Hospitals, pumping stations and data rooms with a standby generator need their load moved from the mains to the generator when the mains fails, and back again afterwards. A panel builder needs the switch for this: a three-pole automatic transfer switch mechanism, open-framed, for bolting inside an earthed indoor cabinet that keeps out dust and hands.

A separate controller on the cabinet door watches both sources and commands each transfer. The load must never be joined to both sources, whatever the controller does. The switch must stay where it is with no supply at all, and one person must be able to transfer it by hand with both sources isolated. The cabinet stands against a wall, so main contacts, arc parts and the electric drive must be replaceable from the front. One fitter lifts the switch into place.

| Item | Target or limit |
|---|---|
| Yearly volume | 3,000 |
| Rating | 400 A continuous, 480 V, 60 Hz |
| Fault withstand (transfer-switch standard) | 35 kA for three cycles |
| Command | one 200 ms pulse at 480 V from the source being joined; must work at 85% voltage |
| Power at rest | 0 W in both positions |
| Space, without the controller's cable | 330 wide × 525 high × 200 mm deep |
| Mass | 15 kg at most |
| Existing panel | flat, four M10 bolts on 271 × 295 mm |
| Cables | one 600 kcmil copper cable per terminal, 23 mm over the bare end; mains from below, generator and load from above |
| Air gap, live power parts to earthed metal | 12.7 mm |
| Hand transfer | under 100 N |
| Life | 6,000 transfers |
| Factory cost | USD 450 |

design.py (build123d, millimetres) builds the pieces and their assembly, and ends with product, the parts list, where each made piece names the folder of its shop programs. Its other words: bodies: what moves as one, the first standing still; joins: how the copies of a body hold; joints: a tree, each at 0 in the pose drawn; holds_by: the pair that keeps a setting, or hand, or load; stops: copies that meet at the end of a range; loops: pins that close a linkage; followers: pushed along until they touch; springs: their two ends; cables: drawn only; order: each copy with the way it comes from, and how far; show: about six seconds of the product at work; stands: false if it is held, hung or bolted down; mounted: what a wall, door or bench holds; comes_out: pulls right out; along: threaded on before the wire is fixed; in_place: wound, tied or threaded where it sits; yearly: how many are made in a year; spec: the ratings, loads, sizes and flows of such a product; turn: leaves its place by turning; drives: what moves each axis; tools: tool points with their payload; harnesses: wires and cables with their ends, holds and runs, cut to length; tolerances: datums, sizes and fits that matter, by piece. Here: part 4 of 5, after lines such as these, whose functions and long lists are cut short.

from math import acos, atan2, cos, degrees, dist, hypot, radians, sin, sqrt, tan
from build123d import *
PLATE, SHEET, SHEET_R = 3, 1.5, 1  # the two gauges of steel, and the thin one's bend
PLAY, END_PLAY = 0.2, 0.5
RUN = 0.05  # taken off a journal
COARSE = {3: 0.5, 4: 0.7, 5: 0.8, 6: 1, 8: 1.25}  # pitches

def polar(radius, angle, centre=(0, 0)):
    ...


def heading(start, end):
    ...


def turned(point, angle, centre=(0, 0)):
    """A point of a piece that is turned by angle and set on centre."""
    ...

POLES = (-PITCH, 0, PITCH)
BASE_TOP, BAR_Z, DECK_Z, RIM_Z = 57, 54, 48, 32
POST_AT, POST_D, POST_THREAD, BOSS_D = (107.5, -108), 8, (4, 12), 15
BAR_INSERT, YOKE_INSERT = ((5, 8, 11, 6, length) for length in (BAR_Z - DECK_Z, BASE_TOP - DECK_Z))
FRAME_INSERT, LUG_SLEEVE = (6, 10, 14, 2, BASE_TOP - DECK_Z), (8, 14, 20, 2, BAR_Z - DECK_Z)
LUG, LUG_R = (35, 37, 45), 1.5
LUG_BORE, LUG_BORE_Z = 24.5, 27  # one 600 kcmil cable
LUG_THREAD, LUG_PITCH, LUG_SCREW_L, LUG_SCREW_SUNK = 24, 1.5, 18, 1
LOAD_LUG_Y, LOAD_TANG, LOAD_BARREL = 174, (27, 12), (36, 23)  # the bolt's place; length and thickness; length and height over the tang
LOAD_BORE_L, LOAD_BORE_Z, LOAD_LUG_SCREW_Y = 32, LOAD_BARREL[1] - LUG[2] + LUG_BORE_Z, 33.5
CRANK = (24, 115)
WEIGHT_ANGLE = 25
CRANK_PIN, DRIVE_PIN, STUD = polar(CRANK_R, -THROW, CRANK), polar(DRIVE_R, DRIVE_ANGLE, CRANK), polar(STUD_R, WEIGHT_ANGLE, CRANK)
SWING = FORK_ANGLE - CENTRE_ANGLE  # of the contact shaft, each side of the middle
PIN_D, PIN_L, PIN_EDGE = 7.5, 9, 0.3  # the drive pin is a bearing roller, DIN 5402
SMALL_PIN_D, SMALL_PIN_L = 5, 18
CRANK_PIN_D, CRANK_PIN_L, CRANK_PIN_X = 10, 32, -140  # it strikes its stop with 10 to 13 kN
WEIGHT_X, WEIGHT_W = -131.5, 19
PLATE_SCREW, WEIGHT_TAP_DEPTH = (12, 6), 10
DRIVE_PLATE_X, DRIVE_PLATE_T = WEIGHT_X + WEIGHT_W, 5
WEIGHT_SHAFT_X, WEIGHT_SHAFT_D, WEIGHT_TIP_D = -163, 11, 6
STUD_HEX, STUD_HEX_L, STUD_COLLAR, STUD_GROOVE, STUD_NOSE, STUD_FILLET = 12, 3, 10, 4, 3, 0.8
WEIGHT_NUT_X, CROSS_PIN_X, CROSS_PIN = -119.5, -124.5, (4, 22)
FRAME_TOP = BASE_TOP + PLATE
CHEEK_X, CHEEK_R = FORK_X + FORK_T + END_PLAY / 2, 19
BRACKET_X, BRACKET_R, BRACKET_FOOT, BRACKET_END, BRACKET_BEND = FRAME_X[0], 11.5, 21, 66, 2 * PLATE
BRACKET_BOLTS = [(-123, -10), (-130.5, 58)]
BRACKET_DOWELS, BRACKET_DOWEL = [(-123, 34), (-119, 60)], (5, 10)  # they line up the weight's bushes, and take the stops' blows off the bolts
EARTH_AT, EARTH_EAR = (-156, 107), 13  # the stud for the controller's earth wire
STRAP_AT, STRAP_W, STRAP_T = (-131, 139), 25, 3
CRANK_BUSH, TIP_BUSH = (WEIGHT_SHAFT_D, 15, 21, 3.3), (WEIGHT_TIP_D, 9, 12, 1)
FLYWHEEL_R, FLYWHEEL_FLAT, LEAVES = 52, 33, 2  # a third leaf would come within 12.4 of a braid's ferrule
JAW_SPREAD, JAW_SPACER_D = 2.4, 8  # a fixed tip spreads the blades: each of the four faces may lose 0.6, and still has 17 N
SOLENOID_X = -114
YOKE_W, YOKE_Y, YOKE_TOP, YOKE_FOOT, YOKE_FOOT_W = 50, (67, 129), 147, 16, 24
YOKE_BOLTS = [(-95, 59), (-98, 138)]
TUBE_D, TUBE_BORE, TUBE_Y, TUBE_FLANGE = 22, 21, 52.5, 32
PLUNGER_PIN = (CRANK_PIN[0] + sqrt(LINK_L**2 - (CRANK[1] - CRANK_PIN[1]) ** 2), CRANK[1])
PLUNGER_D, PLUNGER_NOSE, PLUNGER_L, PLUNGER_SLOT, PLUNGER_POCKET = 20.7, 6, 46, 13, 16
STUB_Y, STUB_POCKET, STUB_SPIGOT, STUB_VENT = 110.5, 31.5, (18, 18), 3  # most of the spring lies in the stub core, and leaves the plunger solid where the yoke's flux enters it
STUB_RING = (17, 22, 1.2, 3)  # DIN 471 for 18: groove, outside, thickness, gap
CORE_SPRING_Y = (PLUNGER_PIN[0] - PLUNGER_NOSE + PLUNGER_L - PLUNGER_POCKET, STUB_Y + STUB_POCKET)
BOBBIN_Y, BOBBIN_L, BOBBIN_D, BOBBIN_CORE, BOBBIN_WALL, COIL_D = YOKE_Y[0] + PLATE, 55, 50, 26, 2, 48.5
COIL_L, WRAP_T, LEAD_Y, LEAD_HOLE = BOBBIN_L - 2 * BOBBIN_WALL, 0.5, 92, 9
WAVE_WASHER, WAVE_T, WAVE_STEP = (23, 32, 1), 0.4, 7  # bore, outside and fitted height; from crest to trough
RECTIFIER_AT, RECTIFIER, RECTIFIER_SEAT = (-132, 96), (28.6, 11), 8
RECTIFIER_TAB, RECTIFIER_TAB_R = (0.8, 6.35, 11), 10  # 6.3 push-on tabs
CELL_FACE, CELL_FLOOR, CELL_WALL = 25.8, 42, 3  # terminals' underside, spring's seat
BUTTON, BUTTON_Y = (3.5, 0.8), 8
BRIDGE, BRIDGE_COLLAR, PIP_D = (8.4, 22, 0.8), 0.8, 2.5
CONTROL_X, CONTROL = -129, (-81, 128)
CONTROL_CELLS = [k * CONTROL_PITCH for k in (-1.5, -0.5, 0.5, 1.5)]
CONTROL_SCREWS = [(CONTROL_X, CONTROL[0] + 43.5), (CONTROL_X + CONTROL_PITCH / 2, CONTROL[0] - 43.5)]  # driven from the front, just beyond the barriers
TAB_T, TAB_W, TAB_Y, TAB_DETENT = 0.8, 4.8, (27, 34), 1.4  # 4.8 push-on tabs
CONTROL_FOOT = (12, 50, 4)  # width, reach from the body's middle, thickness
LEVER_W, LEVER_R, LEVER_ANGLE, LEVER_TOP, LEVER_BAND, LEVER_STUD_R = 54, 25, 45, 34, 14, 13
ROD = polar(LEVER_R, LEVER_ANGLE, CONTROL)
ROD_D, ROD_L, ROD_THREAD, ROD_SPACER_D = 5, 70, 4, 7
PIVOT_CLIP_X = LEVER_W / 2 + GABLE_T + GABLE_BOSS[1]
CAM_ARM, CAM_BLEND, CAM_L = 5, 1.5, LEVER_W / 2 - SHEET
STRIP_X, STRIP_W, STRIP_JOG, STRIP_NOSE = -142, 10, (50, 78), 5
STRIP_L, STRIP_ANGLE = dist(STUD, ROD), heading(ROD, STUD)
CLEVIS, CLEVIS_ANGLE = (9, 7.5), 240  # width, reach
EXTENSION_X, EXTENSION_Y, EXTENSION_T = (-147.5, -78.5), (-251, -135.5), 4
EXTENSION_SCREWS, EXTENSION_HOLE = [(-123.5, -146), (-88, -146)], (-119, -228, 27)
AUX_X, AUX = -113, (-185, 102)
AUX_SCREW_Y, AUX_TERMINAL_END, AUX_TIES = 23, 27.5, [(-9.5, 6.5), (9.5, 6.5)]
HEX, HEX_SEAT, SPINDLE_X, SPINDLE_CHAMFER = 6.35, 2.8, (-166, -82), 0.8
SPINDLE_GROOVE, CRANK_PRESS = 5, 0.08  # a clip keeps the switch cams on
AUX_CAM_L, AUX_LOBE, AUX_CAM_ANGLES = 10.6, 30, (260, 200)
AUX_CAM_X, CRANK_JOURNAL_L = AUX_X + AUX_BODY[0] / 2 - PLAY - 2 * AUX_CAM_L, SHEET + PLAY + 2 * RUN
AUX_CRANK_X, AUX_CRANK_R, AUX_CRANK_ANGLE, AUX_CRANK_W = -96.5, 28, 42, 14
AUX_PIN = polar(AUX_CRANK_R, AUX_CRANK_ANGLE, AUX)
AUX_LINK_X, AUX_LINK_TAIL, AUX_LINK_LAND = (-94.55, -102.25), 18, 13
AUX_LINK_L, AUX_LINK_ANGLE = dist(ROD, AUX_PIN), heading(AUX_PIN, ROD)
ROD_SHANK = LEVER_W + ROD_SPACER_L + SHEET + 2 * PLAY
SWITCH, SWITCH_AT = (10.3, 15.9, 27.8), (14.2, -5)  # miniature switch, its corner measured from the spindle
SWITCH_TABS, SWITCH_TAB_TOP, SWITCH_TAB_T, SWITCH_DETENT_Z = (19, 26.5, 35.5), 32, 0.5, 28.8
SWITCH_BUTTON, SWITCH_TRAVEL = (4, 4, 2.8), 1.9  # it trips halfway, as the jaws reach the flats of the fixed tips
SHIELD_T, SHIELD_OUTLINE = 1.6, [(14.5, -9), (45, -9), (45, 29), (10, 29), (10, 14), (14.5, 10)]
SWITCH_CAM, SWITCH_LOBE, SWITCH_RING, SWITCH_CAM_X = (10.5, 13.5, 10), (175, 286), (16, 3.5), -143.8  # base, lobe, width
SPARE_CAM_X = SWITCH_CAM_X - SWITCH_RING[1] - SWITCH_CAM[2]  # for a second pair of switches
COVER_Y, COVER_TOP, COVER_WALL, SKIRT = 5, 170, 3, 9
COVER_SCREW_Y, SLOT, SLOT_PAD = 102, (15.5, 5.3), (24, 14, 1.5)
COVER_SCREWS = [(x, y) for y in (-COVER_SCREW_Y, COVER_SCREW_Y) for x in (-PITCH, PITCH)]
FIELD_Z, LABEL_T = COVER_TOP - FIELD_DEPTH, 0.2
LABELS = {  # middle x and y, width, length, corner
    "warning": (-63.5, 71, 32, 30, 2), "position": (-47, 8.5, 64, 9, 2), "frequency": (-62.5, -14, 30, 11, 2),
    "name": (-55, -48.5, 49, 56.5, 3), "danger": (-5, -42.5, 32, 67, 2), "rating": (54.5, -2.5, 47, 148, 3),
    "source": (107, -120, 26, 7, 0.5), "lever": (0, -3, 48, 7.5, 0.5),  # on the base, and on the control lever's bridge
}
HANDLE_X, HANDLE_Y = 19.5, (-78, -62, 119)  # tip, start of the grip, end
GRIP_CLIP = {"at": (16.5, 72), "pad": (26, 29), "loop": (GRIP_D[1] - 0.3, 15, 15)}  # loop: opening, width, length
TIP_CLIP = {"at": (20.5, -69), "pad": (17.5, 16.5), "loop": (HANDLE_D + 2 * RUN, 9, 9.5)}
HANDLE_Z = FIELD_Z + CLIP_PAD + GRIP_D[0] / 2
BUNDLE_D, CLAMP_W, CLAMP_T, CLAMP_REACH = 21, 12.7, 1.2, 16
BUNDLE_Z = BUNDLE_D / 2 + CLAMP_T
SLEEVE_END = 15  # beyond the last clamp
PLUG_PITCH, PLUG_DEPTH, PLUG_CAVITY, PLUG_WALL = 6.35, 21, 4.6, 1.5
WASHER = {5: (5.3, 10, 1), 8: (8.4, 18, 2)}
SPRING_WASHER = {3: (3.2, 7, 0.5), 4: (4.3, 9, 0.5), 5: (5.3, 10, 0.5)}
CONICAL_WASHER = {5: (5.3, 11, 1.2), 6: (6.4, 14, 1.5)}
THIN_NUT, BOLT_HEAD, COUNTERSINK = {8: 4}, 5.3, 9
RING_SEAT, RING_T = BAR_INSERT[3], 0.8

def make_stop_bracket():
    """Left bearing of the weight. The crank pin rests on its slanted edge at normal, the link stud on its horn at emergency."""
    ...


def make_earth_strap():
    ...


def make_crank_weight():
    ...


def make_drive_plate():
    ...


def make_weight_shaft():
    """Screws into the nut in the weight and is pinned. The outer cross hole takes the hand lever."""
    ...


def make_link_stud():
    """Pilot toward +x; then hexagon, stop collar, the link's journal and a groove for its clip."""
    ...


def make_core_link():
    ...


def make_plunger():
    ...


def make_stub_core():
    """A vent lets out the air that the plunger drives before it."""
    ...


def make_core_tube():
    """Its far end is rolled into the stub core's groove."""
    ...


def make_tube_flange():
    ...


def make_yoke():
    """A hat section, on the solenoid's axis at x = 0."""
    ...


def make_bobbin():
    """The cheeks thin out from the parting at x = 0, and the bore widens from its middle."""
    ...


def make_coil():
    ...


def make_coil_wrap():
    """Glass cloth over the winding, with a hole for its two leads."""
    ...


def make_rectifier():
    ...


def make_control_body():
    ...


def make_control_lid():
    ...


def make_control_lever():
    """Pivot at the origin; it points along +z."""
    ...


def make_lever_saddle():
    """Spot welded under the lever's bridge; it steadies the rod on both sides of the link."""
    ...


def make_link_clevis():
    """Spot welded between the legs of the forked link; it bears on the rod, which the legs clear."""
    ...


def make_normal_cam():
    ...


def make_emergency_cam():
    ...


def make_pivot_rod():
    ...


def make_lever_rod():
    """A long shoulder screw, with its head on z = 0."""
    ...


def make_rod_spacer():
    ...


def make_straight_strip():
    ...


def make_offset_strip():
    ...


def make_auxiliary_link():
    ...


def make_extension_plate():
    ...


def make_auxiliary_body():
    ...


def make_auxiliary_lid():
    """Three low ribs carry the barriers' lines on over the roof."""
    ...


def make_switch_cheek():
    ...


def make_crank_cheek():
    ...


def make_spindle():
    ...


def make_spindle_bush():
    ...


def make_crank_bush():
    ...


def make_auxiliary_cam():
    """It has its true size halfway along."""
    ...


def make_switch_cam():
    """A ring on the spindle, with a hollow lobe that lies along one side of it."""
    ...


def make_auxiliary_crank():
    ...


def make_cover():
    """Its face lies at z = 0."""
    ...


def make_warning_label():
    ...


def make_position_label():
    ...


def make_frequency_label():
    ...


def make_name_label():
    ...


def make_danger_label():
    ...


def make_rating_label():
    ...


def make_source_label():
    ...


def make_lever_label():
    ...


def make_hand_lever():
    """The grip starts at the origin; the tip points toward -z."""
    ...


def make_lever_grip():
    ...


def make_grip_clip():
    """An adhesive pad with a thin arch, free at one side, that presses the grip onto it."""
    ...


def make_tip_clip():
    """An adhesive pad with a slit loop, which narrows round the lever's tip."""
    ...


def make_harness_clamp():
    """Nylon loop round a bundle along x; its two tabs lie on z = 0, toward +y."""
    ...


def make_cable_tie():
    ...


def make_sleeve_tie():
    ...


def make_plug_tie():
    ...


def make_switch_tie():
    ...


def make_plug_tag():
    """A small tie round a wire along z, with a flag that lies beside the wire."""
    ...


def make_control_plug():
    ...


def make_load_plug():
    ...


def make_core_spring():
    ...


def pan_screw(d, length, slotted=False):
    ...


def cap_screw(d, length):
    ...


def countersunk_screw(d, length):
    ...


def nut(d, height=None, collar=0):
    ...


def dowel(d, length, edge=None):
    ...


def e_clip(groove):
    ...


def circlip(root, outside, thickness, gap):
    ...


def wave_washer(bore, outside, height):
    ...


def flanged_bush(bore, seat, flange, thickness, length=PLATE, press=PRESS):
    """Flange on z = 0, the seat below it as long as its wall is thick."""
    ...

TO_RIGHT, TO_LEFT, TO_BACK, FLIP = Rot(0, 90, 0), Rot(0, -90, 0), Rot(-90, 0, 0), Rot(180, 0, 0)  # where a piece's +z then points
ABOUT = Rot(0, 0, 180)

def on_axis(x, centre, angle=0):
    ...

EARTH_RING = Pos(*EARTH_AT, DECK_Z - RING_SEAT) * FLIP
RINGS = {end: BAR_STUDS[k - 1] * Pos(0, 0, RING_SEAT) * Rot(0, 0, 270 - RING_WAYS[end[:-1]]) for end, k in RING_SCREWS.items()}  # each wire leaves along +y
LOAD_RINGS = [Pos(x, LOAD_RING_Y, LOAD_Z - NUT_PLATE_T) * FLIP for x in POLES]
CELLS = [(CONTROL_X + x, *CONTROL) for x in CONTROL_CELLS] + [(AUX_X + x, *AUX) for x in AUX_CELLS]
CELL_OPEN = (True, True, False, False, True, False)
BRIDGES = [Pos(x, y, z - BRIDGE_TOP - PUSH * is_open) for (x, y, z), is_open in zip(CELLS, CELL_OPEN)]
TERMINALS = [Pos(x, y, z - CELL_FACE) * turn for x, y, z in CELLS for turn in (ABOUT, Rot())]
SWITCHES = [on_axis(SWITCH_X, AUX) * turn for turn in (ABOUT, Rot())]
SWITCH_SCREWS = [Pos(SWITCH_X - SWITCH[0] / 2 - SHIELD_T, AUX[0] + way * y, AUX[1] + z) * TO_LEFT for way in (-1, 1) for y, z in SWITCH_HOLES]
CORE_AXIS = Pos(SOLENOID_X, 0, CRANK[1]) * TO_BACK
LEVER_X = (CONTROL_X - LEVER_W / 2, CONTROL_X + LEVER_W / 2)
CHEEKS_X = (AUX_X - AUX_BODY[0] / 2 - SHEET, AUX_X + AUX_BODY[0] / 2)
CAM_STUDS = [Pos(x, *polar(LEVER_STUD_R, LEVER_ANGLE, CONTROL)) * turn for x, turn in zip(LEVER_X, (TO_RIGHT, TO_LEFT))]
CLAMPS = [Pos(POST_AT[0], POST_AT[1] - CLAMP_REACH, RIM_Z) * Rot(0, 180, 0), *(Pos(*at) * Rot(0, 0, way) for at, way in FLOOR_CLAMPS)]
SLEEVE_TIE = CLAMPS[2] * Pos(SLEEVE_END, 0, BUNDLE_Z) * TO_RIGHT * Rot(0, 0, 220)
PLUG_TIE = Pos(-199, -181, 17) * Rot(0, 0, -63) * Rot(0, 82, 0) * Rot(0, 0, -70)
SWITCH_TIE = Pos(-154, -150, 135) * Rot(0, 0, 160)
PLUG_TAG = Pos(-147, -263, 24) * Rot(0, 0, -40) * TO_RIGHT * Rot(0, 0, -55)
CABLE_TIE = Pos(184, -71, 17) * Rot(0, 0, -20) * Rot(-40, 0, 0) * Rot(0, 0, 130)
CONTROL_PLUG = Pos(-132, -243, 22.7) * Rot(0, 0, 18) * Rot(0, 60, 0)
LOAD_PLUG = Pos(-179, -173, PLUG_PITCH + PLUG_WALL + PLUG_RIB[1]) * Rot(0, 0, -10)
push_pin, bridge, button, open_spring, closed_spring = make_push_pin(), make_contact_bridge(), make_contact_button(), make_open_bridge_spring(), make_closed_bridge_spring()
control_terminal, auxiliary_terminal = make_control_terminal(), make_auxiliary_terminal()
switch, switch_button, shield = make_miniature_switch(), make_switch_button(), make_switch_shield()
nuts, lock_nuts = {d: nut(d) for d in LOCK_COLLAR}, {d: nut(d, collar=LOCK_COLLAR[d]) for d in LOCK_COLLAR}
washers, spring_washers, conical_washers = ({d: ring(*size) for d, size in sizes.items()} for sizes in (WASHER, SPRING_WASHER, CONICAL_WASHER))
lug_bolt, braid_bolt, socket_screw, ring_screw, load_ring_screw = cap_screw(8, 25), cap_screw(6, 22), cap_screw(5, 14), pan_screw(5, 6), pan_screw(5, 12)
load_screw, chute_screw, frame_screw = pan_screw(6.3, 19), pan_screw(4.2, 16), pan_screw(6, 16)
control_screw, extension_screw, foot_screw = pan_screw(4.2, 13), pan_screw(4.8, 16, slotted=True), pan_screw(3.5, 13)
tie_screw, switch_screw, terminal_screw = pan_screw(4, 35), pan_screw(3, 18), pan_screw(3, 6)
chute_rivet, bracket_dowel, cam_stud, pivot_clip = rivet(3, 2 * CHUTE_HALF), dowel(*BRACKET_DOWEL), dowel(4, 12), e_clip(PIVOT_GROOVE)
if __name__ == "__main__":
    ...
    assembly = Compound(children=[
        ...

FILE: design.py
        Location() * make_stop_bracket(),  # Stop bracket-1
        *[Pos(*at, FRAME_TOP + PLATE) * FLIP * bracket_dowel for at in BRACKET_DOWELS],  # Bracket dowel
        *[Pos(*at, FRAME_TOP + PLATE) * frame_screw for at in BRACKET_BOLTS],  # Frame screw
        Pos(*EARTH_AT, FRAME_TOP) * washers[5],  # Earth lock washer-1
        Pos(*EARTH_AT, FRAME_TOP + WASHER[5][2]) * cap_screw(5, 12),  # Earth stud-1
        *[place * Pos(0, 0, RING_T) * spring_washers[5] for place in (*RINGS.values(), EARTH_RING, *LOAD_RINGS)],  # Ring washer
        *[place * Pos(0, 0, RING_T + SPRING_WASHER[5][2]) * ring_screw for place in (*RINGS.values(), EARTH_RING)],  # Ring screw
        *[place * Pos(0, 0, RING_T + SPRING_WASHER[5][2]) * load_ring_screw for place in LOAD_RINGS],  # Load ring screw
        Pos(BRACKET_X + PLATE, *CRANK) * TO_RIGHT * flanged_bush(*CRANK_BUSH),  # Weight bush-1
        Pos(CHEEK_X + PLATE, *CRANK) * TO_RIGHT * flanged_bush(*TIP_BUSH),  # Tip bush-1
        on_axis(WEIGHT_X, CRANK, WEIGHT_ANGLE) * make_crank_weight(),  # Crank weight-1
        on_axis(WEIGHT_SHAFT_X, CRANK, WEIGHT_ANGLE) * make_weight_shaft(),  # Weight shaft-1
        on_axis(WEIGHT_NUT_X, CRANK, WEIGHT_ANGLE) * TO_RIGHT * nut(8, THIN_NUT[8]),  # Weight nut-1
        on_axis(CROSS_PIN_X, CRANK, WEIGHT_ANGLE) * Pos(0, -CROSS_PIN[1] / 2, 0) * TO_BACK * dowel(*CROSS_PIN),  # Cross pin-1
        on_axis(DRIVE_PLATE_X, CRANK) * make_drive_plate(),  # Drive plate-1
        Pos(DRIVE_PLATE_X + DRIVE_PLATE_T, *turned(PLATE_SCREW, WEIGHT_ANGLE, CRANK)) * TO_RIGHT * countersunk_screw(4, 12),  # Drive plate screw-1
        Pos(CRANK_PIN_X, *CRANK_PIN) * TO_RIGHT * dowel(CRANK_PIN_D, CRANK_PIN_L),  # Crank pin-1
        Pos(DRIVE_PLATE_X, *DRIVE_PIN) * TO_RIGHT * dowel(PIN_D, PIN_L, PIN_EDGE),  # Drive pin-1
        on_axis(WEIGHT_X, STUD) * make_link_stud(),  # Link stud-1
        Pos(STRIP_X - PLAY, *STUD) * TO_LEFT * e_clip(STUD_GROOVE),  # Stud clip-1
        on_axis(SOLENOID_X, CRANK_PIN, heading(CRANK_PIN, PLUNGER_PIN)) * make_core_link(),  # Core link-1
        Pos(SOLENOID_X - SMALL_PIN_L / 2, *PLUNGER_PIN) * TO_RIGHT * dowel(SMALL_PIN_D, SMALL_PIN_L),  # Plunger pin-1
        CORE_AXIS * Pos(0, 0, PLUNGER_PIN[0] - PLUNGER_NOSE) * make_plunger(),  # Plunger-1
        CORE_AXIS * Pos(0, 0, CORE_SPRING_Y[0]) * make_core_spring(),  # Core spring-1
        CORE_AXIS * Pos(0, 0, STUB_Y) * make_stub_core(),  # Stub core-1
        CORE_AXIS * Pos(0, 0, YOKE_Y[1]) * circlip(*STUB_RING),  # Retaining ring-1
        CORE_AXIS * Pos(0, 0, TUBE_Y) * make_core_tube(),  # Core tube-1
        CORE_AXIS * Pos(0, 0, TUBE_Y) * make_tube_flange(),  # Tube flange-1
        CORE_AXIS * Pos(0, 0, BOBBIN_Y) * make_bobbin(),  # Bobbin-1
        CORE_AXIS * Pos(0, 0, BOBBIN_Y + BOBBIN_WALL) * make_coil(),  # Coil-1
        CORE_AXIS * Pos(0, 0, BOBBIN_Y + BOBBIN_WALL) * make_coil_wrap(),  # Coil wrap-1
        CORE_AXIS * Pos(0, 0, BOBBIN_Y + BOBBIN_L) * wave_washer(*WAVE_WASHER),  # Coil washer-1
        Pos(SOLENOID_X, 0, 0) * make_yoke(),  # Yoke-1
        *[Pos(*at, FRAME_TOP + PLATE + WASHER[5][2]) * socket_screw for at in YOKE_BOLTS],  # Yoke screw
        *[Pos(*at, FRAME_TOP + PLATE) * washers[5] for at in YOKE_BOLTS],  # Yoke washer
        Pos(STRAP_AT[0], 0, 0) * make_earth_strap(),  # Earth strap-1
        Pos(*STRAP_AT, FRAME_TOP + PLATE + STRAP_T + CONICAL_WASHER[6][2]) * cap_screw(6, 20),  # Strap screw-1
        Pos(*STRAP_AT, FRAME_TOP + PLATE + STRAP_T) * conical_washers[6],  # Strap spring washer-1
        Pos(*RECTIFIER_AT, YOKE_TOP) * make_rectifier(),  # Rectifier-1
        Pos(*RECTIFIER_AT, YOKE_TOP + RECTIFIER_SEAT) * spring_washers[4],  # Rectifier washer-1
        Pos(*RECTIFIER_AT, YOKE_TOP + RECTIFIER_SEAT + SPRING_WASHER[4][2]) * pan_screw(4, 12),  # Rectifier screw-1
        Pos(CONTROL_X, CONTROL[0], BASE_TOP) * make_control_body(),  # Control body-1
        Pos(CONTROL_X, CONTROL[0], CONTROL[1] - CELL_FACE + TAB_T) * make_control_lid(),  # Control lid-1
        *[Pos(*at, BASE_TOP + CONTROL_FOOT[2]) * control_screw for at in CONTROL_SCREWS],  # Control screw
        *[place * control_terminal for place in TERMINALS[:8]],  # Control terminal
        *[place * auxiliary_terminal for place in TERMINALS[8:]],  # Auxiliary terminal
        *[place * Pos(0, AUX_SCREW_Y, SHEET) * terminal_screw for place in TERMINALS[8:]],  # Terminal screw
        *[place * Pos(0, BUTTON_Y, -BUTTON[1]) * button for place in TERMINALS],  # Contact button
        *[place * Pos(0, y, 0) * button for place in BRIDGES for y in (-BUTTON_Y, BUTTON_Y)],  # Contact button
        *[place * Pos(0, 0, -BRIDGE[2]) * bridge for place in BRIDGES],  # Contact bridge
        *[place * push_pin for place in BRIDGES],  # Push pin
        *[Pos(x, y, z - CELL_FLOOR) * open_spring for (x, y, z), is_open in zip(CELLS, CELL_OPEN) if is_open],  # Open bridge spring
        *[Pos(x, y, z - CELL_FLOOR) * closed_spring for (x, y, z), is_open in zip(CELLS, CELL_OPEN) if not is_open],  # Closed bridge spring
        on_axis(CONTROL_X, CONTROL) * make_pivot_rod(),  # Pivot rod-1
        *[Pos(CONTROL_X + way * PIVOT_CLIP_X, *CONTROL) * turn * pivot_clip for way, turn in ((-1, TO_LEFT), (1, TO_RIGHT * ABOUT))],  # Pivot clip
        on_axis(CONTROL_X, CONTROL, LEVER_ANGLE - 90) * make_control_lever(),  # Control lever-1
        on_axis(CONTROL_X, ROD, LEVER_ANGLE - 90) * make_lever_saddle(),  # Lever saddle-1
        on_axis(CONTROL_X, CONTROL) * make_normal_cam(),  # Normal cam-1
        on_axis(CONTROL_X, CONTROL) * make_emergency_cam(),  # Emergency cam-1
        *[place * cam_stud for place in CAM_STUDS],  # Cam stud
        *[place * Pos(0, 0, SHEET + CAM_ARM) * spring_washers[4] for place in CAM_STUDS],  # Cam washer
        *[place * Pos(0, 0, SHEET + CAM_ARM + SPRING_WASHER[4][2]) * nuts[4] for place in CAM_STUDS],  # Cam nut
        Pos(LEVER_X[0], *ROD) * TO_LEFT * make_lever_rod(),  # Lever rod-1
        Pos(LEVER_X[1], *ROD) * TO_RIGHT * make_rod_spacer(),  # Rod spacer-1
        Pos(LEVER_X[0] + ROD_SHANK, *ROD) * TO_RIGHT * lock_nuts[ROD_THREAD],  # Rod lock nut-1
        on_axis(STRIP_X + SHEET / 2, STUD, STRIP_ANGLE) * make_straight_strip(),  # Straight strip-1
        on_axis(STRIP_X + 1.5 * SHEET, STUD, STRIP_ANGLE) * make_offset_strip(),  # Offset strip-1
        on_axis(CONTROL_X, ROD, CLEVIS_ANGLE - 90) * make_link_clevis(),  # Link clevis-1
        on_axis(AUX_LINK_X[0], ROD, AUX_LINK_ANGLE) * make_auxiliary_link(),  # Auxiliary link-1
        Pos(0, 0, BASE_TOP - EXTENSION_T) * make_extension_plate(),  # Extension plate-1
        *[Pos(*at, BASE_TOP) * extension_screw for at in EXTENSION_SCREWS],  # Extension screw
        Pos(AUX_X, AUX[0], BASE_TOP) * make_auxiliary_body(),  # Auxiliary body-1
        Pos(AUX_X, AUX[0], AUX[1] - CELL_FACE + SHEET) * make_auxiliary_lid(),  # Auxiliary lid-1
        *[Pos(AUX_X, AUX[0] + y, BASE_TOP - EXTENSION_T) * FLIP * foot_screw for y in (-AUX_SCREW_Y, AUX_SCREW_Y)],  # Auxiliary screw
        Pos(CHEEKS_X[0], AUX[0], BASE_TOP) * make_switch_cheek(),  # Switch cheek-1
        Pos(CHEEKS_X[1], AUX[0], BASE_TOP) * make_crank_cheek(),  # Crank cheek-1
        *[Pos(CHEEKS_X[1] + SHEET, AUX[0] + y, BASE_TOP + z) * TO_RIGHT * tie_screw for y, z in AUX_TIES],  # Cheek screw
        *[Pos(CHEEKS_X[0], AUX[0] + y, BASE_TOP + z) * TO_LEFT * lock_nuts[4] for y, z in AUX_TIES],  # Cheek nut
        on_axis(SPINDLE_X[0], AUX) * make_spindle(),  # Spindle-1
        on_axis(CHEEKS_X[0] + SHEET + 2 * RUN, AUX) * make_spindle_bush(),  # Spindle bush-1
        on_axis(CHEEKS_X[1] + SHEET + 2 * RUN, AUX) * make_crank_bush(),  # Crank bush-1
        *[on_axis(AUX_CAM_X + k * AUX_CAM_L, AUX, angle) * make_auxiliary_cam() for k, angle in enumerate(AUX_CAM_ANGLES)],  # Auxiliary cam
        *[on_axis(x, AUX) * make_switch_cam() for x in (SWITCH_CAM_X, SPARE_CAM_X)],  # Switch cam
        Pos(SPARE_CAM_X, *AUX) * TO_LEFT * ABOUT * e_clip(SPINDLE_GROOVE),  # Spindle clip-1
        on_axis(AUX_CRANK_X, AUX, AUX_CRANK_ANGLE) * make_auxiliary_crank(),  # Auxiliary crank-1
        Pos(AUX_CRANK_X + PLATE, *AUX_PIN) * TO_RIGHT * pan_screw(5, 20),  # Crank screw-1
        Pos(AUX_CRANK_X, *AUX_PIN) * TO_LEFT * nuts[5],  # Crank nut-1
        Pos(AUX_LINK_X[1] - SHEET / 2 - PLAY, *AUX_PIN) * TO_LEFT * lock_nuts[5],  # Crank lock nut-1
        *[place * switch for place in SWITCHES],  # Miniature switch
        *[place * Pos(0, SWITCH_CAM[1] - out, 0) * switch_button for place, out in zip(SWITCHES, (0, SWITCH_TRAVEL))],  # Switch button
        *[Pos(way * (SWITCH[0] + SHIELD_T) / 2, 0, 0) * place * shield for way in (1, -1) for place in SWITCHES],  # Switch shield
        *[place * spring_washers[3] for place in SWITCH_SCREWS],  # Switch washer
        *[place * Pos(0, 0, SPRING_WASHER[3][2]) * switch_screw for place in SWITCH_SCREWS],  # Switch screw
        Pos(0, COVER_Y, COVER_TOP) * make_cover(),  # Cover-1
        *[Pos(*at, COVER_TOP + SLOT_PAD[2]) * spring_washers[5] for at in COVER_SCREWS],  # Cover washer
        *[Pos(*at, COVER_TOP + SLOT_PAD[2] + SPRING_WASHER[5][2]) * pan_screw(5, 16) for at in COVER_SCREWS],  # Cover screw
        Pos(*LABELS["warning"][:2], FIELD_Z) * make_warning_label(),  # Warning label-1
        Pos(*LABELS["position"][:2], FIELD_Z) * make_position_label(),  # Position label-1
        Pos(*LABELS["frequency"][:2], FIELD_Z) * make_frequency_label(),  # Frequency label-1
        Pos(*LABELS["name"][:2], FIELD_Z) * make_name_label(),  # Name label-1
        Pos(*LABELS["danger"][:2], FIELD_Z) * make_danger_label(),  # Danger label-1
        Pos(*LABELS["rating"][:2], FIELD_Z) * make_rating_label(),  # Rating label-1
        *[Pos(LABELS["source"][0], way * LABELS["source"][1], BASE_TOP) * make_source_label() for way in (1, -1)],  # Source label
        on_axis(CONTROL_X, CONTROL, LEVER_ANGLE - 90) * Pos(*LABELS["lever"][:2], LEVER_TOP) * make_lever_label(),  # Lever label-1
        Pos(*GRIP_CLIP["at"], FIELD_Z) * make_grip_clip(),  # Grip clip-1
        Pos(*TIP_CLIP["at"], FIELD_Z) * make_tip_clip(),  # Tip clip-1
        Pos(HANDLE_X, HANDLE_Y[1], HANDLE_Z) * TO_BACK * make_hand_lever(),  # Hand lever-1
        Pos(HANDLE_X, HANDLE_Y[1], HANDLE_Z) * TO_BACK * make_lever_grip(),  # Lever grip-1
        *[place * make_harness_clamp() for place in CLAMPS],  # Harness clamp
        Pos(*POST_AT, RIM_Z - 2 * CLAMP_T) * FLIP * pan_screw(4, 12),  # Clamp screw-1
        CABLE_TIE * make_cable_tie(),  # Cable tie-1
        SLEEVE_TIE * make_sleeve_tie(),  # Sleeve tie-1
        PLUG_TIE * make_plug_tie(),  # Plug tie-1
        SWITCH_TIE * make_switch_tie(),  # Switch tie-1
        PLUG_TAG * make_plug_tag(),  # Plug tag-1
        CONTROL_PLUG * make_control_plug(),  # Control plug-1
        LOAD_PLUG * make_load_plug(),  # Load plug-1
    ])


# ---------------------------------------------------------------- Product

UP, DOWN, LEFT, RIGHT, BACK, FRONT = [0, 0, 1], [0, 0, -1], [-1, 0, 0], [1, 0, 0], [0, 1, 0], [0, -1, 0]
SIX, THREE = range(1, 7), range(1, 4)
ZINC, YELLOW_ZINC, BLACK, CHARCOAL, CREAM = "zinc steel", "brass", "#1c1d20 plastic", "#2e2e32 plastic", "#d9d6ba plastic"
JAW_NAMES = [f"jaw {phase}" for phase in "ABC"]
BLADE_NAMES = [f"{hand} blade {phase}" for hand in ("left", "right") for phase in "ABC"]
JAW_UP = [0, *polar(1, 90 + SWING)]
JAW_SPRINGS = [f"{source} spring-{k}" for source in ("Normal", "Emergency") for k in THREE]
CELL_NAMES = [f"contact {pair}" for pair in ("69 to 70", "6 to 7", "71 to 72", "8 to 9", "10 to 11", "12 to 13")]
CELL_SPRINGS = [f"{'Open' if is_open else 'Closed'} bridge spring-{CELL_OPEN[:k].count(is_open)}" for k, is_open in enumerate(CELL_OPEN, 1)]
CELL_CAMS = ["Normal cam-1"] * 2 + ["Emergency cam-1"] * 2 + ["Auxiliary cam-1", "Auxiliary cam-2"]
TERMINAL_NAMES = [f"Control terminal-{k}" for k in range(1, 9)] + [f"Auxiliary terminal-{k}" for k in range(1, 5)]
INSERT_NAMES = [f"{name}-{k + 1}" for name, count in (("Bar insert", 12), ("Lug sleeve", 6), ("Yoke insert", 3), ("Frame insert", 5)) for k in range(count)]
LABEL_NAMES = [f"{name} label-1" for name in ("Warning", "Position", "Frequency", "Name", "Danger", "Rating")]


def copies(name, *numbers):
    return [f"{name}-{k}" for k in numbers]


def every(name, count):
    return copies(name, *range(1, count + 1))


def made(material, finish, *names, **more):
    return {name: {"folder": name.lower().replace(" ", "_"), "material": material, "finish": finish, **more} for name in names}


def bought(what, *names, **more):
    return {name: {"bought": what, **more} for name in names}


def thread(male, d, pitch, start, end):
    return [{"male": male, "d": d, "pitch": pitch, "from": start, "to": end}]


def insert(name, size, grams):
    d, seat, _, thickness, length = size
    return bought(f"flanged knurled press-in insert M{d}, {seat} x {length}", name, material="steel", finish="tin", grams=grams, threads=thread(False, d, COARSE[d], [0, 0, -length], [0, 0, thickness]))


def point(place, *at):
    return list((place * Pos(*at)).position)

def put(names, way=None, travel=40):
    step = {"put": [names] if isinstance(names, str) else names}
    return {**step, "from": way, "travel": travel} if way else step


def group(name, *steps):
    return {"group": name, "steps": list(steps)}


def bar_steps(numbers):
    return put(copies("Bar washer", *numbers), UP), put(copies("Bar screw", *numbers), UP)


def blade_steps(k):
    inward = RIGHT if k <= 3 else LEFT
    return (
        group(f"blade {k}", put(f"Contact blade-{k}"), put(copies("Moving tip", k, k + 6), inward), put(f"Braid ferrule-{k}", DOWN)),
        {"put": [f"@blade {k}"], "path": [[0, *polar(3.5, SWING)], [-2 * inward[0] - JAW_SPREAD / 2, 0, 0], [0, *polar(70, 90 + SWING)]]},
    )


def jaw_pin_steps(k):
    outward = LEFT if k <= 3 else RIGHT
    return put(f"Jaw pin-{k}", outward), put(JAW_SPRINGS[k - 1], outward), put(f"Jaw washer-{k}", outward), put(copies("Jaw clip", k, k + 6), JAW_UP, 10)


def cell_steps(cells):
    for k in cells:
        yield put(CELL_SPRINGS[k - 1], UP)
        yield group(f"bridge {k}", put(f"Contact bridge-{k}"), put(copies("Contact button", 11 + 2 * k, 12 + 2 * k), UP), put(f"Push pin-{k}", UP))
        yield put(f"@bridge {k}", UP)
        for n in (2 * k - 1, 2 * k):
            yield group(f"terminal {n}", put(TERMINAL_NAMES[n - 1]), put(f"Contact button-{n}", DOWN))
            yield put(f"@terminal {n}", UP)


def chute_group(k):
    across = RIGHT if k <= 3 else LEFT
    cover_nut = {1: 1, 3: 2, 4: 3, 6: 4}.get(k)
    inside = copies("Splitter plate", *range(9 * k - 8, 9 * k + 1)) + (copies("Cover nut", cover_nut) if cover_nut else [])
    return group(f"chute {k}", put(f"Right chute half-{k}"), put(inside, across), put(f"Left chute half-{k}", across),
                 put(copies("Chute rivet", 2 * k - 1, 2 * k), [-across[0], 0, 0], 50))


# ---------------------------------------------------------------- Wiring

WHITE, BLACK_LEAD, EARTH = "AWG14 600 V white", "AWG18 600 V black", "AWG14 600 V green-yellow"
COIL_AMPS, SENSE_AMPS = 1, 0.1  # steady values: the coil's pulses of 33 A for 20 ms heat a wire less than 1 A does
LOWER_TABS, UPPER_TABS = ("70", "6", "72", "8"), ("69", "7", "71", "9")
SWITCH_WIRES = {"14": (2, 2), "15": (2, 1), "16": (1, 0), "18": (1, 1), "17": (1, 2)}  # switch, tab
TRUNK = POST_AT[1] - CLAMP_REACH, RIM_Z - BUNDLE_Z  # y and z of the bundle under the base


def ring_end(screw, place):
    return {"on": screw, "by": "ring M5", "at": point(place, 0, 0, 0), "out": list(place.y_axis.direction), "row": DOWN}


def tab_end(number):
    return {"on": f"Control terminal-{number}", "by": "spade 4.8", "at": point(TERMINALS[number - 1], 0, TAB_Y[1], TAB_T / 2), "out": FRONT if number % 2 else BACK, "row": RIGHT}


def flag_end(angle, out):
    return {"on": "Rectifier-1", "by": "flag", "at": [*polar(RECTIFIER_TAB_R, angle, RECTIFIER_AT), YOKE_TOP + RECTIFIER[1] + RECTIFIER_TAB[2]], "out": out}


def plug_end(name, place, columns):
    pins = {str(2 * column + row + 1): point(place, 0, (column - (columns - 1) / 2) * PLUG_PITCH, (0.5 - row) * PLUG_PITCH) for column in range(columns) for row in (0, 1)}
    return {"on": name, "by": "lead", "at": point(place, 0, 0, 0), "out": list(-place.x_axis.direction), "pins": pins}


def clamp_hold(number):
    place = CLAMPS[number - 1]
    return {"by": f"Harness clamp-{number}", "at": point(place, 0, 0, BUNDLE_Z), "along": list(place.x_axis.direction)}


def tie_hold(name, place):
    return {"by": name, "at": point(place, 0, 0, 0), "along": list(place.z_axis.direction)}


def breakout(at, along):
    return {"at": at, "along": along}


def lying(*points):
    way = Spline(*points)
    steps = round(way.length / BUNDLE_D)
    return [[*(round(size, 1) for size in tuple(way @ (k / steps))[:2]), BUNDLE_Z] for k in range(steps + 1)]


def dressed(*via, **more):
    return {"via": list(via), "dressed": True, **more}


PLUG_WIRES = [
    *((f"{source}{phase}", f"sense {source}{phase}", SENSE_AMPS) for source in "NE" for phase in "ABC"),
    *((f"{source}{phase}", f"feed {source}{phase}", COIL_AMPS) for source in "NE" for phase in "AC"),
    *((f"TS{number}", f"tab {number}", COIL_AMPS) for number in LOWER_TABS),
    *((f"TS{number}", f"switch {number}", SENSE_AMPS) for number in SWITCH_WIRES),
]
CONTROL_PLUG_END = {**plug_end("Control plug-1", CONTROL_PLUG, 12), "exit": [*polar(1, 158), 0]}
CONTROL_HARNESS = {
    "name": "Control", "after": "Load plug-1",
    "ends": {
        "P1": CONTROL_PLUG_END, "P1 tagged": {**CONTROL_PLUG_END, "at": CONTROL_PLUG_END["pins"]["1"]}, "P2": plug_end("Load plug-1", LOAD_PLUG, 3),
        **{end: ring_end(f"Ring screw-{k}", place) for k, (end, place) in enumerate((*RINGS.items(), ("earth", EARTH_RING)), 1)},
        **{f"load {phase}": ring_end(f"Load ring screw-{k}", place) for k, phase, place in zip(THREE, "ABC", LOAD_RINGS)},
        **{f"tab {number}": tab_end(2 * k + 1) for k, number in enumerate(LOWER_TABS)},
        **{f"switch {number}": {"on": f"Miniature switch-{k}", "by": "spade 4.8", "at": point(SWITCHES[k - 1], 0, SWITCH_TABS[tab], SWITCH_TAB_TOP), "out": UP, "row": RIGHT}
           for number, (k, tab) in SWITCH_WIRES.items()},
    },
    "holds": {
        **{f"clamp {k}": clamp_hold(k) for k in THREE},
        **{f"top {phase}": breakout([x, 70, 10], FRONT) for x, phase in zip(POLES[::2], "AC")},
        **{f"bottom {phase}": breakout([x, -90, 14], FRONT) for x, phase in zip(POLES, "ABC")},
        **{f"trunk {phase}": breakout([x + 26, *TRUNK], RIGHT) for x, phase in zip(POLES, "ABC")},
        "trunk": breakout([-100, *TRUNK], RIGHT),
        "riser": breakout([-140, -126, 62], UP),
        "switch tie": tie_hold("Switch tie-1", SWITCH_TIE), "sleeve end": tie_hold("Sleeve tie-1", SLEEVE_TIE),
        "plug tie": tie_hold("Plug tie-1", PLUG_TIE), "tag": tie_hold("Plug tag-1", PLUG_TAG),
    },
    "runs": [
        *[dressed(f"sense E{phase}", 80, [x, 122, 34], [x, 122, 16], [x, 100, 10], f"top {phase}") for x, phase in zip(POLES[::2], "AC")],
        *[dressed(f"feed E{phase}", 60, [x - 10, 100, 34], [x - 8, 100, 18], f"top {phase}") for x, phase in zip(POLES[::2], "AC")],
        *[dressed(f"top {phase}", 160, f"bottom {phase}", cover="white ties") for phase in "AC"],
        dressed("sense EB", 240, [0, 122, 34], [0, 122, 16], [0, 100, 10], [0, 0, 10], "bottom B"),
        *[dressed(f"load {phase}", 98, [x + 2, -40, 16], f"bottom {phase}") for x, phase in zip(POLES, "ABC")],
        *[dressed(f"sense N{phase}", 46, [x + 12, -105, 35], f"trunk {phase}") for x, phase in zip(POLES, "ABC")],
        *[dressed(f"bottom {phase}", 45, f"trunk {phase}") for phase in "ABC"],
        *[dressed(f"feed N{phase}", 41, [x + 2, -122, 32], f"trunk {phase}") for x, phase in zip(POLES[::2], "AC")],
        dressed("earth", 246, [-150, 78, 38], [-132, 58, 24], [-124, 30, 22], [-124, -105, 22], "trunk"),
        *[dressed(f"tab {number}", length, [(CONTROL_X + x - 138) / 2, -140, 94], [-139, -132, 76], "riser") for x, number, length in zip(CONTROL_CELLS, LOWER_TABS, (52, 51, 55, 63))],
        dressed("switch 14", 49, [-136, -149, 157], [-144, -148, 161], [-152, -149, 156], "switch tie"),
        dressed("switch 15", 57, [-137, -157, 162], [-152, -152, 162], "switch tie"),
        dressed("switch 16", 80, [-137, -200, 158], [-147, -180, 160], [-153, -157, 154], "switch tie"),
        dressed("switch 18", 87, [-139, -208, 157], [-151, -184, 158], [-155, -156, 152], "switch tie"),
        dressed("switch 17", 95, [-140, -217, 157], [-154, -190, 156], [-157, -156, 150], "switch tie"),
        dressed("switch tie", 81, [-154, -146, 105], [-144, -130, 78], "riser", cover="white ties"),
        dressed("riser", 69, [-138, -124, 32], "trunk", cover="white ties"),
        dressed("trunk", 69, "trunk A", 58, "trunk B", 58, "trunk C", 25, "clamp 1", cover="white ties"),
        dressed("clamp 1", 312, [134, -112, 19], [156, -104, 17], [176, -93, 16], [188, -76, 16], [194, -54, 16], *lying((194, -30), (190, -8), (179, 31), (166, 100)), "clamp 2", cover="white braid"),
        dressed("clamp 2", 786, *lying((150, 170), (139, 217), (114, 244), (70, 248), (11, 265), (-40, 277), (-98, 281), (-145, 272), (-175, 247),
                                       (-196, 206), (-218, 164), (-237, 128), (-249, 82), (-247, 25), (-231, -54)), "clamp 3", cover="white braid"),
        dressed("clamp 3", SLEEVE_END, "sleeve end", cover="white braid"),
        dressed("sleeve end", 79, [-213, -146, 13], "plug tie"),
        dressed("plug tie", 100, [-182, -206, 23], [-163, -225, 29], "P1"),
        dressed("plug tie", 100, [-186, -214, 21], [-168, -243, 23], "tag", 31, "P1 tagged"),
        ["sleeve end", 92, [-212, -145, BUNDLE_Z], "P2"],
    ],
    "wires": [
        *[[net, f"{end}.1", f"P1.{pin}" if pin > 1 else "P1 tagged.1", WHITE, amps] for pin, (net, end, amps) in enumerate(PLUG_WIRES, 1)],
        ["PE", "earth.1", "P1.20", EARTH],
        *[[f"L{phase}", f"load {phase}.1", f"P2.{2 * k - 1}", WHITE, SENSE_AMPS] for k, phase in zip(THREE, "ABC")],
    ],
}
COIL_HARNESS = {
    "name": "Coil", "after": "Rod lock nut-1",
    "ends": {
        **{f"tab {number}": tab_end(2 * k + 2) for k, number in enumerate(UPPER_TABS)},
        "splice 1": {"by": "splice", "at": [-154, 15, 24], "along": BACK}, "splice 2": {"by": "splice", "at": [-156, 60, 24], "along": BACK},
        "AC 1": flag_end(270, RIGHT), "AC 2": flag_end(90, LEFT), "plus": flag_end(180, FRONT), "minus": flag_end(0, BACK),
        "coil": {"on": "Coil-1", "by": "lead", "at": [SOLENOID_X - COIL_D / 2, LEAD_Y, CRANK[1]], "out": LEFT, "row": BACK, "pitch": 4},
    },
    "holds": {
        "tab tie": breakout([-150, -22, 80], DOWN),
        "yoke tie": breakout([-148, 78, 144], [0.2, -0.3, 0.93]),
    },
    "runs": [
        *[dressed(f"tab {number}", length, [CONTROL_X + 0.7 * x - 6, -22, 97], "tab tie") for x, number, length in zip(CONTROL_CELLS, UPPER_TABS, (33, 37, 44, 54))],
        dressed("tab tie", 84, [-151, -22, 40], [-152, -8, 24], "splice 1", 45, "splice 2", 186, [-148, 104, 22], [-148, 122, 40], [-148, 122, 68], [-155, 94, 116], "yoke tie", cover="white ties"),
        dressed("coil", 39, [-149, 87, 121], "yoke tie"),
        dressed("AC 1", 85, [-113, 80, 170], [-116, 65, 170], [-131, 58, 169], [-144, 67, 162], "yoke tie"),
        dressed("AC 2", 56, [-147, 100, 170], [-148.5, 82, 167], "yoke tie"),
        dressed("plus", 36, [-143, 80, 169], "yoke tie"),
        dressed("minus", 81, [-126, 112, 167], [-144, 114, 162], [-149, 100, 161], [-147, 81, 162], "yoke tie"),
    ],
    "wires": [
        *[[f"AC{k % 2 + 1}", f"tab {number}.1", f"splice {k % 2 + 1}.1", WHITE, COIL_AMPS] for k, number in enumerate(UPPER_TABS)],
        *[[f"AC{k}", f"splice {k}.1", f"AC {k}.1", WHITE, COIL_AMPS] for k in (1, 2)],
        ["DC+", "plus.1", "coil.1", BLACK_LEAD, COIL_AMPS], ["DC-", "minus.1", "coil.2", BLACK_LEAD, COIL_AMPS],
    ],
}

product = {
    "name": "Automatic transfer switch, three poles, 400 A, 480 V",
    "yearly": 3000,
    "pieces": {
        **made("BMC", CHARCOAL, "Base"),
        **made("BMC", BLACK, "Right chute half", "Left chute half", "Carrier", "Shaft spacer", "Flywheel spacer"),
        **made("brass C360", "brass", "Clamp post"),
        **made("copper ETP", "silver", "Fixed bar", "Load bar", "Contact block", "Braid shoe"),
        **made("copper ETP", "copper", "Contact blade"),
        **made("copper ETP", "copper", "Braid ferrule", set=True),
        **made("copper ETP", "tin", "Earth strap"),
        **made("silver contact AgSnO2", "silver", "Fixed tip", "Moving tip"),
        **made("silver contact AgNi", "silver", "Contact button"),
        **made("aluminium 6061-T6", "tin", "Lug", threads=thread(False, LUG_THREAD, LUG_PITCH, [0, 0, LUG[2]], [0, 0, LUG_BORE_Z])),
        **made("aluminium 6061-T6", "tin", "Load lug", threads=thread(False, LUG_THREAD, LUG_PITCH, [0, LOAD_LUG_SCREW_Y, LOAD_BARREL[1]], [0, LOAD_LUG_SCREW_Y, LOAD_BORE_Z])),
        **made("aluminium 6061-T6", "tin", "Lug screw", threads=thread(True, LUG_THREAD, LUG_PITCH, [0, 0, 0], [0, 0, -LUG_SCREW_L])),
        **made("steel DC01", ZINC, "Arc runner", "Splitter plate", "End bracket", "Yoke", "Flywheel leaf"),
        **made("wear steel 450 HB", ZINC, "Stop bracket"),
        **made("structural steel S355", ZINC, "Frame", "Auxiliary link", "Braid nut"),
        **made("steel DC01", ZINC, "Control lever", "Lever saddle", "Link clevis", "Straight strip", "Offset strip"),
        **made("steel DC01", ZINC, "Auxiliary crank", "Switch cheek", "Crank cheek"),
        **made("steel DC01", YELLOW_ZINC, "Flywheel plate"),
        **made("steel C45", YELLOW_ZINC, "Drive plate"),
        **made("wear steel 450 HB", "blackened steel", "Core link"),
        **made("alloy steel 42CrMo4", "blackened steel", "Contact shaft", "Fork"),
        **made("alloy steel 42CrMo4", ZINC, "Weight shaft", "Hand lever", "Crank weight", "Link stud"),
        **made("bolt steel 23MnB4", ZINC, "Lever rod", threads=thread(True, ROD_THREAD, COARSE[ROD_THREAD], [0, 0, -ROD_SHANK], [0, 0, -ROD_L])),
        **made("free-cutting steel 11SMnPb30", ZINC, "Plunger", "Stub core", "Pivot rod", "Spindle"),
        **made("stainless steel 304", "stainless steel", "Core tube", set=True),
        **made("stainless steel 304", "stainless steel", "Tube flange", "Jaw pin", "Jaw spacer"),
        **made("spring steel", ZINC, "Core spring", "Normal spring", "Emergency spring", "Open bridge spring", "Closed bridge spring"),
        **made("copper winding", "copper", "Coil"),
        **made("insulation winding", BLACK, "Coil wrap"),
        **made("PBT-GF30 V0", CHARCOAL, "Bobbin", "Control body", "Control lid"),
        **made("PBT-GF30 V0", "#58585a plastic", "Auxiliary body", "Auxiliary lid"),
        **made("PA6 V0", CREAM, "Normal cam", "Emergency cam", "Switch cam", "Spindle bush"),
        **made("PA6 V0", BLACK, "Auxiliary cam"),
        **made("PBT-GF30 V0", BLACK, "Push pin"),
        **made("phosphor bronze", "bronze", "Crank bush", "Rod spacer"),
        **made("brass C260", "tin", "Control terminal"),
        **made("brass C260", "brass", "Auxiliary terminal", "Contact bridge"),
        **made("glass epoxy laminate FR4", CHARCOAL, "Extension plate"),
        **made("vulcanised fibre", BLACK, "Switch shield"),
        **made("PC V0", "#232428 plastic", "Cover"),
        **made("polyester film", "#f1f1ee plastic", "Warning label", "Frequency label", "Name label"),
        **made("polyester film", "#34353a plastic", "Danger label"),
        **made("polyester film", "#101012 plastic", "Position label", "Source label"),
        **made("polyester film", "#93303a plastic", "Lever label"),
        **made("polyester film", "#9ba3ad plastic", "Rating label"),
        **bought("dip-moulded vinyl grip 6.3 x 181", "Lever grip", material="PVC", finish="#c4121f plastic", grams=7),
        **bought("adhesive nylon clip 8 mm", "Grip clip", material="PA6", finish="#e6e1cf plastic", grams=2, flexible=True),
        **bought("adhesive nylon clip 5 mm", "Tip clip", material="PA6", finish="#e6e1cf plastic", grams=1),
        **bought("nylon loop cable clamp 21 mm", "Harness clamp", material="PA6", finish=CREAM, grams=2),
        **bought("nylon cable tie 3.6 x 150", "Cable tie", "Sleeve tie", "Plug tie", "Switch tie", material="PA6", finish=CREAM, grams=0.8),
        **bought("nylon marker tie 2.5 x 100", "Plug tag", material="PA6", finish="#d5d5d8 plastic", grams=0.3),
        **bought("latching plug 600 V, 24 ways at 6.35", "Control plug", material="PA6", finish="#7d2224 plastic", grams=28),
        **bought("latching plug 600 V, 6 ways at 6.35", "Load plug", material="PA6", finish="#7d2224 plastic", grams=8),
        **bought("bridge rectifier 1600 V 35 A with 6.3 tabs", "Rectifier", material="epoxy moulding compound", finish=BLACK, grams=18),
        **bought("miniature changeover switch 250 V 10 A", "Miniature switch", material="PBT-GF30", finish=BLACK, grams=6),
        **bought("miniature changeover switch 250 V 10 A", "Switch button", material="PBT-GF30", finish="white plastic", grams=0.2),
        # The bushes are made to order, as short as their plates
        **bought("flanged sintered bronze bush 11 x 15 x 4.5", "Fork bush", material="sintered bronze", finish="bronze", grams=3.5),
        **bought("flanged sintered bronze bush 10 x 14 x 4.5", "End bush", material="sintered bronze", finish="bronze", grams=3),
        **bought("flanged hardened steel bush 11 x 15 x 6.3", "Weight bush", material="hardened steel", finish="steel", grams=8),
        **bought("flanged sintered bronze bush 6 x 9 x 4", "Tip bush", material="sintered bronze", finish="bronze", grams=1),
        **insert("Bar insert", BAR_INSERT, 5), **insert("Yoke insert", YOKE_INSERT, 5.7), **insert("Frame insert", FRAME_INSERT, 5.6), **insert("Lug sleeve", LUG_SLEEVE, 9),
        **bought("circlip DIN 471 for 18", "Retaining ring", material="spring steel", finish="blackened steel", grams=1.3, flexible=True),
        **bought("conical spring washer DIN 6796 for M8", "Lug washer", material="spring steel", finish=ZINC, grams=3),
        **bought("conical spring washer DIN 6796 for M6", "Strap spring washer", "Braid washer", material="spring steel", finish=ZINC, grams=1.4),
        **bought("conical spring washer DIN 6796 for M5", "Bar washer", material="spring steel", finish=ZINC, grams=0.7),
        **bought("serrated lock washer DIN 6798 for M5", "Earth lock washer", material="spring steel", finish=ZINC, grams=0.4),
        **bought("wave spring washer 23 x 32 x 0.4, free height 1.5", "Coil washer", material="spring steel", finish=ZINC, grams=1.5),
        **bought("slotted pan head thread-cutting screw 4.8 x 16", "Extension screw", material="steel", finish=ZINC, grams=3.5, threads=thread(True, 4.8, -1.6, [0, 0, 0], [0, 0, -16])),
        **bought("ISO4762 M5x14", "Bar screw", "Yoke screw"),
        **bought("ISO4762 M5x12", "Earth stud", finish="blackened steel"),
        **bought("ISO4762 M6x20", "Strap screw"),
        **bought("ISO4017 M8x20", "Load lug bolt"),
        **bought("ISO4762 M6x22", "Braid bolt"),
        **bought("ISO4762 M8x25", "Lug bolt"),
        **bought("ISO10642 M4x12", "Drive plate screw"),  # set in threadlocker
        **bought("ISO7045 M3x6", "Terminal screw", finish=YELLOW_ZINC),
        **bought("ISO7045 M3x18", "Switch screw"),
        **bought("ISO7045 M4x12", "Clamp screw"),
        **bought("ISO7045 M4x12", "Rectifier screw", finish="blackened steel"),
        **bought("ISO7045 M4x35", "Cheek screw"),
        **bought("ISO7045 M5x6", "Ring screw"),
        **bought("ISO7045 M5x12", "Load ring screw"),
        **bought("ISO7045 M5x16", "Cover screw"),
        **bought("ISO7045 M5x20", "Crank screw"),
        **bought("ISO7045 M6x16", "Frame screw", "End bracket screw"),  # these and the yoke's screws are set in threadlocker
        **bought("TAPPING 3.5x13", "Auxiliary screw"),
        **bought("TAPPING 4.2x16", "Chute screw"),
        **bought("TAPPING 4.2x13", "Control screw"),
        **bought("TAPPING 6.3x19", "Load bar screw"),
        **bought("ISO4032 M4", "Cam nut"),
        **bought("ISO4032 M5", "Cover nut", "Crank nut"),
        **bought("ISO4035 M8x1", "Weight nut"),
        **bought("ISO10511 M4", "Rod lock nut", "Cheek nut"),
        **bought("ISO7040 M5", "Crank lock nut"),
        **bought("DIN137 M3", "Switch washer"),
        **bought("DIN137 M4", "Rectifier washer", "Cam washer"),
        **bought("DIN137 M5", "Cover washer", "Ring washer"),
        **bought("ISO7089 M5", "Yoke washer", "Jaw washer"),
        **bought("DIN6799 2.3", "Pivot clip", finish="copper"),
        **bought("DIN6799 4", "Stud clip", "Jaw clip"),
        **bought("DIN6799 5", "Spindle clip"),
        **bought("hardened dowel pin ISO 8734 4 x 22", "Cross pin", material="hardened steel", finish="steel", grams=2.2),
        **bought("hardened dowel pin ISO 8734 5 x 18", "Plunger pin", material="hardened steel", finish="steel", grams=2.8),
        **bought("hardened dowel pin ISO 8734 5 x 10", "Bracket dowel", material="hardened steel", finish="steel", grams=1.5),
        **bought("hardened cylindrical roller DIN 5402 7.5 x 9", "Drive pin", material="hardened steel", finish="steel", grams=3.1),
        **bought("hardened dowel pin ISO 8734 10 x 32", "Crank pin", material="hardened steel", finish="steel", grams=19.5),
        **bought("RIVET 3x34", "Chute rivet"),
        **bought("STUD M4x12", "Cam stud"),
    },
    "bodies": {
        "frame": [],
        "weight": [f"{name}-1" for name in ("Crank weight", "Weight shaft", "Weight nut", "Cross pin", "Drive plate", "Drive plate screw", "Crank pin", "Drive pin", "Link stud", "Stud clip")],
        "core link": ["Core link-1"],
        "plunger": ["Plunger-1", "Plunger pin-1"],
        "shaft": ["Contact shaft-1", "Fork-1", "Flywheel plate-1", *every("Flywheel leaf", LEAVES), *every("Carrier", 3), "Shaft spacer-1", "Flywheel spacer-1"],
        **{name: [*(f"Jaw {piece}-{n}" for piece in ("pin", "washer") for n in (k, k + 3)), *(f"Jaw {piece}-{n}" for piece in ("spacer", "clip") for n in range(k, 13, 3)), *JAW_SPRINGS[k - 1::3]] for k, name in zip(THREE, JAW_NAMES)},
        **{name: [f"Contact blade-{k}", *copies("Moving tip", k, k + 6), f"Braid ferrule-{k}"] for k, name in zip(SIX, BLADE_NAMES)},
        "forked link": ["Straight strip-1", "Offset strip-1", "Link clevis-1"],
        "control lever": ["Control lever-1", "Lever label-1", "Lever saddle-1", "Normal cam-1", "Emergency cam-1", "Lever rod-1", "Rod lock nut-1", "Rod spacer-1", *every("Cam stud", 2), *every("Cam washer", 2), *every("Cam nut", 2)],
        "auxiliary link": ["Auxiliary link-1"],
        "spindle": ["Spindle-1", "Spindle clip-1", "Spindle bush-1", "Crank bush-1", "Auxiliary crank-1", "Crank screw-1", "Crank nut-1", "Crank lock nut-1", *every("Auxiliary cam", 2), *every("Switch cam", 2)],
        **{name: [f"Push pin-{k}", f"Contact bridge-{k}", *copies("Contact button", 11 + 2 * k, 12 + 2 * k)] for k, name in zip(SIX, CELL_NAMES)},
        "normal signal": ["Switch button-1"],
        "emergency signal": ["Switch button-2"],
        "hand lever": ["Hand lever-1", "Lever grip-1"],
    },
